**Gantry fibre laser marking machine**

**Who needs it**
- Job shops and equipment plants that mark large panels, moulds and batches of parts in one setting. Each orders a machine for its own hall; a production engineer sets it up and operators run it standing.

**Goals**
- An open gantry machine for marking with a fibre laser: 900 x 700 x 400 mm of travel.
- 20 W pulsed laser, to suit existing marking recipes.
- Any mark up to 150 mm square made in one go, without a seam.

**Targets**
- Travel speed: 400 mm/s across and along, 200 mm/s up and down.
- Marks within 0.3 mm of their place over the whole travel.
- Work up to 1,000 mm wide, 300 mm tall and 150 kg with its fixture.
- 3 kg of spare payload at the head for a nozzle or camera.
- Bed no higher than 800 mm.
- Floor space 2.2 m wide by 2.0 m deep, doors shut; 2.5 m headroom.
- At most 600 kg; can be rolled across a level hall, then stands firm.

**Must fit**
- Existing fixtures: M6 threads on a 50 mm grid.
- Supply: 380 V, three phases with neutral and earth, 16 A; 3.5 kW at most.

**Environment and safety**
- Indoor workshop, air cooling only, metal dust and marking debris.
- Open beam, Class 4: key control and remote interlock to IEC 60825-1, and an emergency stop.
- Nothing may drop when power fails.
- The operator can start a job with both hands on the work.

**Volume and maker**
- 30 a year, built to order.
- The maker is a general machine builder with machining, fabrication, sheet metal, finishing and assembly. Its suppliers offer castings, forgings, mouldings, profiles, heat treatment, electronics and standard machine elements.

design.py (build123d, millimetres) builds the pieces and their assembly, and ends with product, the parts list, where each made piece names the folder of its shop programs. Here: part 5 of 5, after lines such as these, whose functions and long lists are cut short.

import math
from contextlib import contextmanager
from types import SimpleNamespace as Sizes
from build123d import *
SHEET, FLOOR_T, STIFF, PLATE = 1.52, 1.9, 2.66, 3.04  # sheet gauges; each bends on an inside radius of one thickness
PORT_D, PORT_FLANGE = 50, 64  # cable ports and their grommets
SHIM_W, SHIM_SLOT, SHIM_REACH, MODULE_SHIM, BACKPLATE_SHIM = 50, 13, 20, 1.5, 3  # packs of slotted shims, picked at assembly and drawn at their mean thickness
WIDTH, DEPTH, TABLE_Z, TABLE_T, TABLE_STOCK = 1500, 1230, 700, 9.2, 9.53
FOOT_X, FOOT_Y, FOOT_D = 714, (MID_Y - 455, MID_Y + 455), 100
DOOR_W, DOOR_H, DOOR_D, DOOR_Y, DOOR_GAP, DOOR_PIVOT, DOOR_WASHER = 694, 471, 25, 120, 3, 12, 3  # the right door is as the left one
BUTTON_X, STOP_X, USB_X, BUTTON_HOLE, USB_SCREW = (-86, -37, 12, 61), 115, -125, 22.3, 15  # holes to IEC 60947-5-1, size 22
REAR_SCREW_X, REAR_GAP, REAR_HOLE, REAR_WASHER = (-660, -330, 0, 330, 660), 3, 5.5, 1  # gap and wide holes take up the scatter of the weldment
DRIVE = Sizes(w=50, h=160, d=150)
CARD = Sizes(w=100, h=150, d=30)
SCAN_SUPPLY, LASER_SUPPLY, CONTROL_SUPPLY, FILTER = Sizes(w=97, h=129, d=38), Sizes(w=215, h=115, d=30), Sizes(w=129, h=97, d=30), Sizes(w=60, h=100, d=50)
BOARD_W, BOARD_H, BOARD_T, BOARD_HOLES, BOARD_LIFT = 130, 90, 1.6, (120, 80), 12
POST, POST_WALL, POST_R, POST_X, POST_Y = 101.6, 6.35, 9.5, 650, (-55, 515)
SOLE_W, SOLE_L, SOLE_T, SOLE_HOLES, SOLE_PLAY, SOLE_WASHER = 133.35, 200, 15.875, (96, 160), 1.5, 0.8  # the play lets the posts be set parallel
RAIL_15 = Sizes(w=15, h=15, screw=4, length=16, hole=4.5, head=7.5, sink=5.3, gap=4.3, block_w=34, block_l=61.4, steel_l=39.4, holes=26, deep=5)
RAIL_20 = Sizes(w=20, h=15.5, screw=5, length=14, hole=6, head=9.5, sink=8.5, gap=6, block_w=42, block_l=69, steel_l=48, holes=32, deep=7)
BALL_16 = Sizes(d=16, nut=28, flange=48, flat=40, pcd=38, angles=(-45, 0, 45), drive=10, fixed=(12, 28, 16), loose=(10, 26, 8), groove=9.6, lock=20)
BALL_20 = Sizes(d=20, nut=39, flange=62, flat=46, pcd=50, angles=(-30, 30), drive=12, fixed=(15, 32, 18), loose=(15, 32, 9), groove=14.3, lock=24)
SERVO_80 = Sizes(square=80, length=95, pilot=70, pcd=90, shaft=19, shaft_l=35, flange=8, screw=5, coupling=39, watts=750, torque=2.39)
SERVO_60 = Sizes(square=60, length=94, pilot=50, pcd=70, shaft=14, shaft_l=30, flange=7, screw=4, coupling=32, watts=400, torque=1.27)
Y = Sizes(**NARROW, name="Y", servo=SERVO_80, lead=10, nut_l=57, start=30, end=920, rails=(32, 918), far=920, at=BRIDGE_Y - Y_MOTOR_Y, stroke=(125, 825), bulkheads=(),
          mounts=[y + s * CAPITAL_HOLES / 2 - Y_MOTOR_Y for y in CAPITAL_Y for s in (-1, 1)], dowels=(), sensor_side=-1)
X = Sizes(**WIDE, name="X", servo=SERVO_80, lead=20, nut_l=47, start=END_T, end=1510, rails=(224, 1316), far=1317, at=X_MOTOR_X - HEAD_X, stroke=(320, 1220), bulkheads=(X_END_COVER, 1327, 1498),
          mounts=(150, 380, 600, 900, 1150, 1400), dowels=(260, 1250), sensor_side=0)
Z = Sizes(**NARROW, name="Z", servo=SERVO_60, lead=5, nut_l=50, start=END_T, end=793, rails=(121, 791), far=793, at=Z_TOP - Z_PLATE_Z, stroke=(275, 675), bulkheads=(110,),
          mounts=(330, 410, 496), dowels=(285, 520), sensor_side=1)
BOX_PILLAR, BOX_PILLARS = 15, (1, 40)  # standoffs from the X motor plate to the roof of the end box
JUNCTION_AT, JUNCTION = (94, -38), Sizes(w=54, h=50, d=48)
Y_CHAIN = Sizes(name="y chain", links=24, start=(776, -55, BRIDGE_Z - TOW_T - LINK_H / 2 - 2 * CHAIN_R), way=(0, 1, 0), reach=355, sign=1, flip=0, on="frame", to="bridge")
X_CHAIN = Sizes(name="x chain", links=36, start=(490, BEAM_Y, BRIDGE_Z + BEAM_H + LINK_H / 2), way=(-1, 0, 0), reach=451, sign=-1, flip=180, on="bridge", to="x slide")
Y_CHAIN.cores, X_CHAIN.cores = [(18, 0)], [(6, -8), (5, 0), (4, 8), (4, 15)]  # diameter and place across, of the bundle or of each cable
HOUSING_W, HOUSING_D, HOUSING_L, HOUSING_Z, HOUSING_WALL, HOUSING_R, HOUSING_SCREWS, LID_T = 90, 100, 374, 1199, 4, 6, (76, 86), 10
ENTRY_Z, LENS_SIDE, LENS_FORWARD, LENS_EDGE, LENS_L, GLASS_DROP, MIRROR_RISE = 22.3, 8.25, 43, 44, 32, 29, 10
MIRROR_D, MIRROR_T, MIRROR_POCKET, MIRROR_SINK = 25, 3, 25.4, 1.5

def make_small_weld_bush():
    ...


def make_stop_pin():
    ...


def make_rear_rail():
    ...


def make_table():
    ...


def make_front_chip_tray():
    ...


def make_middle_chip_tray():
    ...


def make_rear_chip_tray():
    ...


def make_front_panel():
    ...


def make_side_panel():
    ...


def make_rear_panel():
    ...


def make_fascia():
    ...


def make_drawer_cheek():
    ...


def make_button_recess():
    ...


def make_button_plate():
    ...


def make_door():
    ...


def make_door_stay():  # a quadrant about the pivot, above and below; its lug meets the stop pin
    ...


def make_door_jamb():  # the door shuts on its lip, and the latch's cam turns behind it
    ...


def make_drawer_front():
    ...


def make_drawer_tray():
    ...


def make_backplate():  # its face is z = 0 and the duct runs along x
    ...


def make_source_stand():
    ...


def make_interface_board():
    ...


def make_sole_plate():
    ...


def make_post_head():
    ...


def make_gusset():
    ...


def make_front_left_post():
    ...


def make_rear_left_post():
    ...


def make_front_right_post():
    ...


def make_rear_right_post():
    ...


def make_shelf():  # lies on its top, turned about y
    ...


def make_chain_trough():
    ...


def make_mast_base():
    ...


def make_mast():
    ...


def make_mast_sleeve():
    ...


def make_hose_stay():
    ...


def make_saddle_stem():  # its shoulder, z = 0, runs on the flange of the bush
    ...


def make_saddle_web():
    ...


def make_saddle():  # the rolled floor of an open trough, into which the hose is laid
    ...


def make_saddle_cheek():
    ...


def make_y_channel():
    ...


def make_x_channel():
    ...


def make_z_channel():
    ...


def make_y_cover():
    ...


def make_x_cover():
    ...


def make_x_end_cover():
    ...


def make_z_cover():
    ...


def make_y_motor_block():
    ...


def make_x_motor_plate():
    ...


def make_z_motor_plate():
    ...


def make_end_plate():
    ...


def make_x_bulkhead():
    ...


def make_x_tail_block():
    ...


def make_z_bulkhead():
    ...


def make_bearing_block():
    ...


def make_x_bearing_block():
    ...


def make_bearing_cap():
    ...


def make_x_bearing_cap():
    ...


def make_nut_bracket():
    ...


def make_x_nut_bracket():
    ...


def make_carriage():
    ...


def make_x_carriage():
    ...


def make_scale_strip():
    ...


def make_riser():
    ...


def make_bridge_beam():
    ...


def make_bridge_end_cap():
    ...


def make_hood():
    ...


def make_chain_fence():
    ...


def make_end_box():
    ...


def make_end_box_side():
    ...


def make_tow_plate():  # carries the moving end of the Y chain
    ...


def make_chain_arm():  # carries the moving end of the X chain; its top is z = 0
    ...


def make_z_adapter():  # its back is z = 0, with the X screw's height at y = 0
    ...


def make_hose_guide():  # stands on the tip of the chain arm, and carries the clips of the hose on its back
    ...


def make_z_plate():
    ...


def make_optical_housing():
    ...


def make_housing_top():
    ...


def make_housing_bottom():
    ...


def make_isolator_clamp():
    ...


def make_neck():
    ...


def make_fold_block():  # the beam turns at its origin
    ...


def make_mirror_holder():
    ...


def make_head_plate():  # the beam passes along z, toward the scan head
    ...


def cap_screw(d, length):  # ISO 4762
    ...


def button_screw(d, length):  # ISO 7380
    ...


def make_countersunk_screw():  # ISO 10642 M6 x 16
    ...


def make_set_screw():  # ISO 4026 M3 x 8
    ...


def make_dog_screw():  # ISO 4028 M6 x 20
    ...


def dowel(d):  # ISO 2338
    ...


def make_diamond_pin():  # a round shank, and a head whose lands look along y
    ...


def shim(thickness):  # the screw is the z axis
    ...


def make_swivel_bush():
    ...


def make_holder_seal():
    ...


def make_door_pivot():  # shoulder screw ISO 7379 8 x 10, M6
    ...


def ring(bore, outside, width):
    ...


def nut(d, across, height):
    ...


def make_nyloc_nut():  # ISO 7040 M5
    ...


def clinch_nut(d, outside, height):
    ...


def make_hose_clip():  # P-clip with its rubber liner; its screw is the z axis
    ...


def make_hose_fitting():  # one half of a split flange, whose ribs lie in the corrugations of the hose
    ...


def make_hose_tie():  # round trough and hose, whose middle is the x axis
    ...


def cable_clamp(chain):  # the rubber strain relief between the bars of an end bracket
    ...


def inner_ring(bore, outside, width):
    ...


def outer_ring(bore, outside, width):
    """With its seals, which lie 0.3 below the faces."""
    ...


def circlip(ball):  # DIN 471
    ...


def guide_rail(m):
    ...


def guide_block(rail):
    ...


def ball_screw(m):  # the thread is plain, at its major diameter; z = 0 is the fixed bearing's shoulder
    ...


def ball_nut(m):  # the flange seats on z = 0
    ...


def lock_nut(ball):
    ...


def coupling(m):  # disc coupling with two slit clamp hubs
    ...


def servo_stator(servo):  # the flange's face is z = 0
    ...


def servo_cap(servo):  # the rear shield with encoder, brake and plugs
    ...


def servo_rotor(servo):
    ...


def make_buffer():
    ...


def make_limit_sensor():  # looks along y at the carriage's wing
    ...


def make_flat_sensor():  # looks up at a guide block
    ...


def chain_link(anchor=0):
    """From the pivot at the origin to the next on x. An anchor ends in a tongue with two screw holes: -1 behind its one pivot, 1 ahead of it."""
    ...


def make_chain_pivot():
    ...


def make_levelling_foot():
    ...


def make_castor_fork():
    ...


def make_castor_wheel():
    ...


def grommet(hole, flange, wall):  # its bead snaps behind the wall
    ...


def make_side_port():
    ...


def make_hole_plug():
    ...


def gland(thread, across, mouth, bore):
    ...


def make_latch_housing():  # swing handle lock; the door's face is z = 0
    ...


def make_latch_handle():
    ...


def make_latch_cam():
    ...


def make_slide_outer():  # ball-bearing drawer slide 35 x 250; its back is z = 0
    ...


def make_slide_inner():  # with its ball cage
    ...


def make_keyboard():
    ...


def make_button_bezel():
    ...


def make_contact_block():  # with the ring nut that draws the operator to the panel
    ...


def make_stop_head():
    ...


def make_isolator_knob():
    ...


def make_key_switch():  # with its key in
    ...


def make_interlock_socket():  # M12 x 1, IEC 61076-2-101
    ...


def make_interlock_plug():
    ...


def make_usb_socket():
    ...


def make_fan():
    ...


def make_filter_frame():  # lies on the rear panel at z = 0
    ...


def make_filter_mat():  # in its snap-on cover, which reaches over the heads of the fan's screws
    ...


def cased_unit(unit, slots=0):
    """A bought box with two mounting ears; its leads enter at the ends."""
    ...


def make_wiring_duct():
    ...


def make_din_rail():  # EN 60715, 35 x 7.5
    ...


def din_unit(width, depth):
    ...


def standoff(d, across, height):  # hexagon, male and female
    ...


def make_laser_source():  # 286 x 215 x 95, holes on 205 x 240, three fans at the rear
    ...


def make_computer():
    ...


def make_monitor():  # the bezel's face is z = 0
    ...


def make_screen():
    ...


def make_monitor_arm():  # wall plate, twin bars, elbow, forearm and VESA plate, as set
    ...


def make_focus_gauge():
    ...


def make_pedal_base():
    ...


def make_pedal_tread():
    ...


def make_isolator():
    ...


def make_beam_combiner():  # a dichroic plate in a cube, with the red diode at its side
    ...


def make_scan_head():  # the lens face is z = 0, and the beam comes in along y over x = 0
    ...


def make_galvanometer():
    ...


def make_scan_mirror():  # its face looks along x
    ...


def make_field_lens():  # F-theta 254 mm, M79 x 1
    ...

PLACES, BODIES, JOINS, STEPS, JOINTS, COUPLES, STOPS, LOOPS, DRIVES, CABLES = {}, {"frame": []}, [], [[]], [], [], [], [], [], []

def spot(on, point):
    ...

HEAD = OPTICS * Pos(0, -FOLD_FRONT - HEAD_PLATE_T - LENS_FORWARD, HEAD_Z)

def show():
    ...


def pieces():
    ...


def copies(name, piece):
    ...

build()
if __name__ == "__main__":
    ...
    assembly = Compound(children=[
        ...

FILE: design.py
        *copies("Rear rail", make_rear_rail()),  # Rear rail
        *copies("Small weld bush", make_small_weld_bush()),  # Small weld bush
        *copies("Stop pin", make_stop_pin()),  # Stop pin
        *copies("Front panel", make_front_panel()),  # Front panel
        *copies("Drawer cheek", make_drawer_cheek()),  # Drawer cheek
        *copies("Fascia", make_fascia()),  # Fascia
        *copies("Button recess", make_button_recess()),  # Button recess
        *copies("Clinch nut M3", clinch_nut(3, 6.3, 1.5)),  # Clinch nut M3
        *copies("Front chip tray", make_front_chip_tray()),  # Front chip tray
        *copies("Middle chip tray", make_middle_chip_tray()),  # Middle chip tray
        *copies("Rear chip tray", make_rear_chip_tray()),  # Rear chip tray
        *copies("Side panel", make_side_panel()),  # Side panel
        *copies("Door jamb", make_door_jamb()),  # Door jamb
        *copies("Levelling foot", make_levelling_foot()),  # Levelling foot
        *copies("Levelling foot pad", ring(0, FOOT_D - 6, 8)),  # Levelling foot pad
        *copies("Foot lock nut", nut(20, 30, 10)),  # Foot lock nut
        *copies("Castor fork", make_castor_fork()),  # Castor fork
        *copies("Castor wheel", make_castor_wheel()),  # Castor wheel
        *copies("Cap screw M8x16", cap_screw(8, 16)),  # Cap screw M8x16
        *copies("Toothed washer", ring(4.3, 8, 0.5)),  # Toothed washer
        *copies("Earth lug", ring(4.3, 10, 1)),  # Earth lug
        *copies("Cap screw M4x8", cap_screw(4, 8)),  # Cap screw M4x8
        *copies("Backplate", make_backplate()),  # Backplate
        *copies("Backplate shim", shim(BACKPLATE_SHIM)),  # Backplate shim
        *copies("Grommet", grommet(PORT_D, PORT_FLANGE, STIFF)),  # Grommet
        *copies("Servo drive", cased_unit(DRIVE, 10)),  # Servo drive
        *copies("Marking card", cased_unit(CARD)),  # Marking card
        *copies("Scanner supply", cased_unit(SCAN_SUPPLY, 8)),  # Scanner supply
        *copies("Mains filter", cased_unit(FILTER)),  # Mains filter
        *copies("Laser supply", cased_unit(LASER_SUPPLY, 7)),  # Laser supply
        *copies("Control supply", cased_unit(CONTROL_SUPPLY, 6)),  # Control supply
        *copies("Wiring duct", make_wiring_duct()),  # Wiring duct
        *copies("Button screw M4x8", button_screw(4, 8)),  # Button screw M4x8
        *copies("DIN rail", make_din_rail()),  # DIN rail
        *copies("Button screw M4x6", button_screw(4, 6)),  # Button screw M4x6
        *copies("Standoff", standoff(3, 5.5, BOARD_LIFT)),  # Standoff
        *copies("Interface board", make_interface_board()),  # Interface board
        *copies("Button screw M3x8", button_screw(3, 8)),  # Button screw M3x8
        *copies("Cap screw M6x12", cap_screw(6, 12)),  # Cap screw M6x12
        *copies("Circuit breaker", din_unit(54, 75)),  # Circuit breaker
        *copies("Contactor", din_unit(45, 90)),  # Contactor
        *copies("Safety relay", din_unit(22.5, 115)),  # Safety relay
        *copies("Terminal row", din_unit(72, 50)),  # Terminal row
        *copies("Source stand", make_source_stand()),  # Source stand
        *copies("Laser source", make_laser_source()),  # Laser source
        *copies("Cap screw M4x12", cap_screw(4, 12)),  # Cap screw M4x12
        *copies("Computer", make_computer()),  # Computer
        *copies("Rear panel", make_rear_panel()),  # Rear panel
        *copies("Wide washer", ring(4.3, 12, REAR_WASHER)),  # Wide washer
        *copies("Fan", make_fan()),  # Fan
        *copies("Filter frame", make_filter_frame()),  # Filter frame
        *copies("Filter mat", make_filter_mat()),  # Filter mat
        *copies("Nut M4", nut(4, 7, 3.2)),  # Nut M4
        *copies("Cable gland", gland(20, 24, 12, 12)),  # Cable gland
        *copies("Gland nut", nut(20, 24, 5)),  # Gland nut
        *copies("Main switch knob", make_isolator_knob()),  # Main switch knob
        *copies("Main switch contacts", make_contact_block()),  # Main switch contacts
        *copies("Key switch", make_key_switch()),  # Key switch
        *copies("Key switch contacts", make_contact_block()),  # Key switch contacts
        *copies("Interlock socket", make_interlock_socket()),  # Interlock socket
        *copies("Interlock plug", make_interlock_plug()),  # Interlock plug
        *copies("Panel grommet", grommet(PORT_D, PORT_FLANGE, SHEET)),  # Panel grommet
        *copies("Side port", make_side_port()),  # Side port
        *copies("Button plate", make_button_plate()),  # Button plate
        *copies("Button bezel", make_button_bezel()),  # Button bezel
        *copies("Button lens", ring(0, 23, 8)),  # Button lens
        *copies("Button contacts", make_contact_block()),  # Button contacts
        *copies("Stop disc", ring(BUTTON_HOLE, 60, 1)),  # Stop disc
        *copies("Stop head", make_stop_head()),  # Stop head
        *copies("Stop contacts", make_contact_block()),  # Stop contacts
        *copies("USB socket", make_usb_socket()),  # USB socket
        *copies("Button screw M3x6", button_screw(3, 6)),  # Button screw M3x6
        *copies("Drawer slide outer", make_slide_outer()),  # Drawer slide outer
        *copies("Drawer tray", make_drawer_tray()),  # Drawer tray
        *copies("Drawer front", make_drawer_front()),  # Drawer front
        *copies("Drawer slide inner", make_slide_inner()),  # Drawer slide inner
        *copies("Keyboard", make_keyboard()),  # Keyboard
        *copies("Door washer", ring(8.4, 16, DOOR_WASHER)),  # Door washer
        *copies("Door", make_door()),  # Door
        *copies("Door stay", make_door_stay()),  # Door stay
        *copies("Door pivot", make_door_pivot()),  # Door pivot
        *copies("Latch housing", make_latch_housing()),  # Latch housing
        *copies("Latch handle", make_latch_handle()),  # Latch handle
        *copies("Latch cam", make_latch_cam()),  # Latch cam

        *copies("Table", make_table()),  # Table
        *copies("Countersunk screw M6x16", make_countersunk_screw()),  # Countersunk screw M6x16
        *copies("Table grommet", grommet(PORT_D, PORT_FLANGE, TABLE_T)),  # Table grommet
        *copies("Sole plate", make_sole_plate()),  # Sole plate
        *copies("Front left post", make_front_left_post()),  # Front left post
        *copies("Post head", make_post_head()),  # Post head
        *copies("Gusset", make_gusset()),  # Gusset
        *copies("Safety washer", ring(8.4, 13, SOLE_WASHER)),  # Safety washer
        *copies("Cap screw M8x25", cap_screw(8, 25)),  # Cap screw M8x25
        *copies("Rear left post", make_rear_left_post()),  # Rear left post
        *copies("Front right post", make_front_right_post()),  # Front right post
        *copies("Rear right post", make_rear_right_post()),  # Rear right post
        *copies("Post grommet", grommet(PORT_D, PORT_FLANGE, POST_WALL)),  # Post grommet
        *copies("Shelf", make_shelf()),  # Shelf
        *copies("Cap screw M6x10", cap_screw(6, 10)),  # Cap screw M6x10
        *copies("Chain trough", make_chain_trough()),  # Chain trough
        *copies("Module shim", shim(MODULE_SHIM)),  # Module shim
        *copies("Y channel", make_y_channel()),  # Y channel
        *copies("Y rail", guide_rail(Y)),  # Y rail
        *copies("Cap screw M4x16", cap_screw(4, 16)),  # Cap screw M4x16
        *copies("Guide block", guide_block(RAIL_15)),  # Guide block
        *copies("Y ball screw", ball_screw(Y)),  # Y ball screw
        *copies("Y ball nut", ball_nut(Y)),  # Y ball nut
        *copies("Nut bracket", make_nut_bracket()),  # Nut bracket
        *copies("Cap screw M5x20", cap_screw(5, 20)),  # Cap screw M5x20
        *copies("Bearing block", make_bearing_block()),  # Bearing block
        *copies("Fixed bearing outer", outer_ring(*BALL_16.fixed)),  # Fixed bearing outer
        *copies("Fixed bearing inner", inner_ring(*BALL_16.fixed)),  # Fixed bearing inner
        *copies("Bearing cap", make_bearing_cap()),  # Bearing cap
        *copies("Lock nut", lock_nut(BALL_16)),  # Lock nut
        *copies("Floating bearing inner", inner_ring(*BALL_16.loose)),  # Floating bearing inner
        *copies("Floating bearing outer", outer_ring(*BALL_16.loose)),  # Floating bearing outer
        *copies("Circlip", circlip(BALL_16)),  # Circlip
        *copies("Y end plate", make_end_plate()),  # Y end plate
        *copies("Button screw M4x20", button_screw(4, 20)),  # Button screw M4x20
        *copies("Limit sensor", make_limit_sensor()),  # Limit sensor
        *copies("Cap screw M3x16", cap_screw(3, 16)),  # Cap screw M3x16
        *copies("Buffer", make_buffer()),  # Buffer
        *copies("Carriage", make_carriage()),  # Carriage
        *copies("Cap screw M4x35", cap_screw(4, 35)),  # Cap screw M4x35
        *copies("Cap screw M5x16", cap_screw(5, 16)),  # Cap screw M5x16
        *copies("Y motor block", make_y_motor_block()),  # Y motor block
        *copies("Servo 750 W stator", servo_stator(SERVO_80)),  # Servo 750 W stator
        *copies("Servo 750 W rotor", servo_rotor(SERVO_80)),  # Servo 750 W rotor
        *copies("Servo 750 W encoder", servo_cap(SERVO_80)),  # Servo 750 W encoder
        *copies("Y coupling", coupling(Y)),  # Y coupling
        *copies("Y cover", make_y_cover()),  # Y cover
        *copies("Riser", make_riser()),  # Riser
        *copies("Cap screw M6x20", cap_screw(6, 20)),  # Cap screw M6x20
        *copies("Bridge beam", make_bridge_beam()),  # Bridge beam
        *copies("Tow plate", make_tow_plate()),  # Tow plate
        *copies("Chain fence", make_chain_fence()),  # Chain fence
        *copies("X channel", make_x_channel()),  # X channel
        *copies("X rail", guide_rail(X)),  # X rail
        *copies("Cap screw M5x14", cap_screw(5, 14)),  # Cap screw M5x14
        *copies("X guide block", guide_block(RAIL_20)),  # X guide block
        *copies("X ball screw", ball_screw(X)),  # X ball screw
        *copies("X ball nut", ball_nut(X)),  # X ball nut
        *copies("X nut bracket", make_x_nut_bracket()),  # X nut bracket
        *copies("X bulkhead", make_x_bulkhead()),  # X bulkhead
        *copies("X tail block", make_x_tail_block()),  # X tail block
        *copies("X bearing block", make_x_bearing_block()),  # X bearing block
        *copies("X fixed bearing outer", outer_ring(*BALL_20.fixed)),  # X fixed bearing outer
        *copies("X fixed bearing inner", inner_ring(*BALL_20.fixed)),  # X fixed bearing inner
        *copies("X bearing cap", make_x_bearing_cap()),  # X bearing cap
        *copies("X lock nut", lock_nut(BALL_20)),  # X lock nut
        *copies("X floating bearing inner", inner_ring(*BALL_20.loose)),  # X floating bearing inner
        *copies("X floating bearing outer", outer_ring(*BALL_20.loose)),  # X floating bearing outer
        *copies("X circlip", circlip(BALL_20)),  # X circlip
        *copies("Flat sensor", make_flat_sensor()),  # Flat sensor
        *copies("Cap screw M5x50", cap_screw(5, 50)),  # Cap screw M5x50
        *copies("X carriage", make_x_carriage()),  # X carriage
        *copies("Cap screw M5x30", cap_screw(5, 30)),  # Cap screw M5x30
        *copies("X motor plate", make_x_motor_plate()),  # X motor plate
        *copies("X coupling", coupling(X)),  # X coupling
        *copies("Box standoff", standoff(4, 7, BOX_PILLAR)),  # Box standoff
        *copies("Scale strip", make_scale_strip()),  # Scale strip
        *copies("X cover", make_x_cover()),  # X cover
        *copies("X end cover", make_x_end_cover()),  # X end cover
        *copies("Bridge end cap", make_bridge_end_cap()),  # Bridge end cap
        *copies("Button screw M4x10", button_screw(4, 10)),  # Button screw M4x10
        *copies("Hood", make_hood()),  # Hood
        *copies("Z adapter", make_z_adapter()),  # Z adapter
        *copies("Cap screw M6x16", cap_screw(6, 16)),  # Cap screw M6x16
        *copies("Chain arm", make_chain_arm()),  # Chain arm
        *copies("Cap screw M5x12", cap_screw(5, 12)),  # Cap screw M5x12
        *copies("Z channel", make_z_channel()),  # Z channel
        *copies("Z rail", guide_rail(Z)),  # Z rail
        *copies("Z ball screw", ball_screw(Z)),  # Z ball screw
        *copies("Z ball nut", ball_nut(Z)),  # Z ball nut
        *copies("Z bulkhead", make_z_bulkhead()),  # Z bulkhead
        *copies("Z end plate", make_end_plate()),  # Z end plate
        *copies("Z motor plate", make_z_motor_plate()),  # Z motor plate
        *copies("Servo 400 W stator", servo_stator(SERVO_60)),  # Servo 400 W stator
        *copies("Servo 400 W rotor", servo_rotor(SERVO_60)),  # Servo 400 W rotor
        *copies("Servo 400 W encoder", servo_cap(SERVO_60)),  # Servo 400 W encoder
        *copies("Z coupling", coupling(Z)),  # Z coupling
        *copies("Z cover", make_z_cover()),  # Z cover
        *copies("Hose guide", make_hose_guide()),  # Hose guide
        *copies("Hose clip", make_hose_clip()),  # Hose clip
        *copies("Nyloc nut M5", make_nyloc_nut()),  # Nyloc nut M5
        *copies("Junction box", cased_unit(JUNCTION)),  # Junction box
        *copies("Optical housing", make_optical_housing()),  # Optical housing
        *copies("Output isolator", make_isolator()),  # Output isolator
        *copies("Isolator clamp", make_isolator_clamp()),  # Isolator clamp
        *copies("Z plate", make_z_plate()),  # Z plate
        *copies("Housing top", make_housing_top()),  # Housing top
        *copies("Hose fitting", make_hose_fitting()),  # Hose fitting
        *copies("Housing bottom", make_housing_bottom()),  # Housing bottom
        *copies("Lead grommet", ring(5, 9.8, LID_T)),  # Lead grommet
        *copies("Beam combiner", make_beam_combiner()),  # Beam combiner
        *copies("Fold block", make_fold_block()),  # Fold block
        *copies("Mirror holder", make_mirror_holder()),  # Mirror holder
        *copies("Holder seal", make_holder_seal()),  # Holder seal
        *copies("Set screw M3x8", make_set_screw()),  # Set screw M3x8
        *copies("Fold mirror", ring(0, MIRROR_D, MIRROR_T)),  # Fold mirror
        *copies("Neck", make_neck()),  # Neck
        *copies("Scan head", make_scan_head()),  # Scan head
        *copies("Galvanometer", make_galvanometer()),  # Galvanometer
        *copies("Scan mirror", make_scan_mirror()),  # Scan mirror
        *copies("Head plate", make_head_plate()),  # Head plate
        *copies("Dowel", dowel(4)),  # Dowel
        *copies("Diamond pin", make_diamond_pin()),  # Diamond pin
        *copies("Large dowel", dowel(6)),  # Large dowel
        *copies("Field lens", make_field_lens()),  # Field lens
        *copies("Field lens glass", ring(0, 78, 9)),  # Field lens glass
        *copies("Chain fixed end", chain_link(-1)),  # Chain fixed end
        *copies("Chain link", chain_link()),  # Chain link
        *copies("Chain pivot", make_chain_pivot()),  # Chain pivot
        *copies("Chain moving end", chain_link(1)),  # Chain moving end
        *copies("Y cable clamp", cable_clamp(Y_CHAIN)),  # Y cable clamp
        *copies("Button screw M4x12", button_screw(4, 12)),  # Button screw M4x12
        *copies("X cable clamp", cable_clamp(X_CHAIN)),  # X cable clamp
        *copies("End box", make_end_box()),  # End box
        *copies("End box side", make_end_box_side()),  # End box side
        *copies("Mast base", make_mast_base()),  # Mast base
        *copies("Mast", make_mast()),  # Mast
        *copies("Mast sleeve", make_mast_sleeve()),  # Mast sleeve
        *copies("Saddle stem", make_saddle_stem()),  # Saddle stem
        *copies("Saddle web", make_saddle_web()),  # Saddle web
        *copies("Saddle", make_saddle()),  # Saddle
        *copies("Saddle cheek", make_saddle_cheek()),  # Saddle cheek
        *copies("Hose stay", make_hose_stay()),  # Hose stay
        *copies("Swivel bush", make_swivel_bush()),  # Swivel bush
        *copies("Dog screw M6x20", make_dog_screw()),  # Dog screw M6x20
        *copies("Nut M6", nut(6, 10, 5.2)),  # Nut M6
        *copies("Hose tie", make_hose_tie()),  # Hose tie
        *copies("Hole plug", make_hole_plug()),  # Hole plug
        *copies("Monitor arm", make_monitor_arm()),  # Monitor arm
        *copies("Monitor", make_monitor()),  # Monitor
        *copies("Monitor screen", make_screen()),  # Monitor screen
        *copies("Focus gauge", make_focus_gauge()),  # Focus gauge
        *copies("Pedal base", make_pedal_base()),  # Pedal base
        *copies("Pedal tread", make_pedal_tread()),  # Pedal tread
    ])
    product = {
        "name": "Gantry fibre laser marking machine",
        "yearly": 30,
        "pieces": pieces(),
        "bodies": BODIES,
        "joins": JOINS,
        "joints": JOINTS,
        "stops": STOPS,
        "loops": LOOPS,
        "couples": COUPLES,
        "drives": DRIVES,  # y has two, on one command
        "tools": [{"on": "Field lens-1", "at": spot(HEAD, (LENS_SIDE, 0, -LENS_L)), "payload_kg": 3}],
        # Supply
        #   380 V, three phases, neutral and earth, 16 A: 11 mm cord, gland, main switch, C16 breaker, filter, terminal row; earth goes on to lugs on backplate, frame, rear panel, doors, bridge and Z module
        #   220 V through the contactor, spread over the phases, to the four servo drives, 5 A each, and the laser supply, 1 A; 220 V to the other two supplies, computer and monitor from fused terminals, 2 A in all
        #   220 V from a fused terminal ahead of the contactor to the control inputs of the four drives, 0.2 A each, 5 mm cables: their alarm contacts stay closed and their encoders live while the contactor is open
        #   24 V 14.6 A, laser supply: the source, 6.5 A, 7 mm cable
        #   24 V 4.5 A, control supply: marking card, safety relay, contactor coil, button lamps, both fans (a red and a black lead each) and, behind a 2 A fuse, the interface board
        #   plus and minus 15 V 3 A, scanner supply: the galvanometers' drivers, by a 5 mm cable through the hose
        # Loads and inputs
        #   Y left, Y right and X motors, 4.8 A, 14 A at peak, and the Z motor, 2.8 A, 9 A at peak: a drive each, a 6 mm power cable with earth core and a 5 mm encoder cable;
        #     the Y cables rise in the front posts, those of X go on through the Y chain, those of Z through both chains
        #   Z brake, 24 V 0.3 A: relay K1 of the interface board, worked by the Z drive, in series with a contact of the safety relay; two cores of the Z power cable
        #   two limit sensors and a home sensor on each module (one 4 mm cable a module) and the pedal: optocouplers of the interface board, and from there to the marking card
        #   marking card: step and direction to each drive (4 mm), the source's 25-pin port (7 mm), XY2-100 (5 mm) and pointer (3 mm) through the hose, USB to the computer, three of the buttons
        #   stop, two channels, and reset button: the safety relay, which stops beam and axes in two ways each, neither through the marking card, which is only told:
        #     it drops the contactor (drives and laser supply), whose mirror contact lies in its reset loop; it opens the source's own stop input (4 mm) and both safe torque off inputs of each drive (5 mm); it drops the brake
        #   key switch and remote interlock socket, a 4 mm cable of four cores each: in series with both channels of the stop; the door switch of the laser's room or screens takes the place of the bridging plug
        #   the alarm contacts of the four drives, in those 5 mm cables, lie in series in the stop loop: a jam or 0.5 mm of following error on one Y drive stops the other too
        #   focus gauge: USB, by way of the monitor's hub
        # The hose is cut to 1270 from saddle to clips and 840 from there to the housing, which keeps FIBRE_R over all three strokes; its loop is drawn for this pose only
        "cables": CABLES,
        # All screws above the table take medium threadlocker. The doors are hung before the table goes on; afterwards their pivots are reached with the door open
        "order": STEPS[0],
        "show": show(),
        "beside": ["Pedal base-1", "Pedal tread-1"],
        "carries": [{"on": ["Table-1"], "newtons": 1500}],  # work and fixture, an estimate
        "spec": {"grams": 500000, "volts": 380, "watts": 3500},
    }
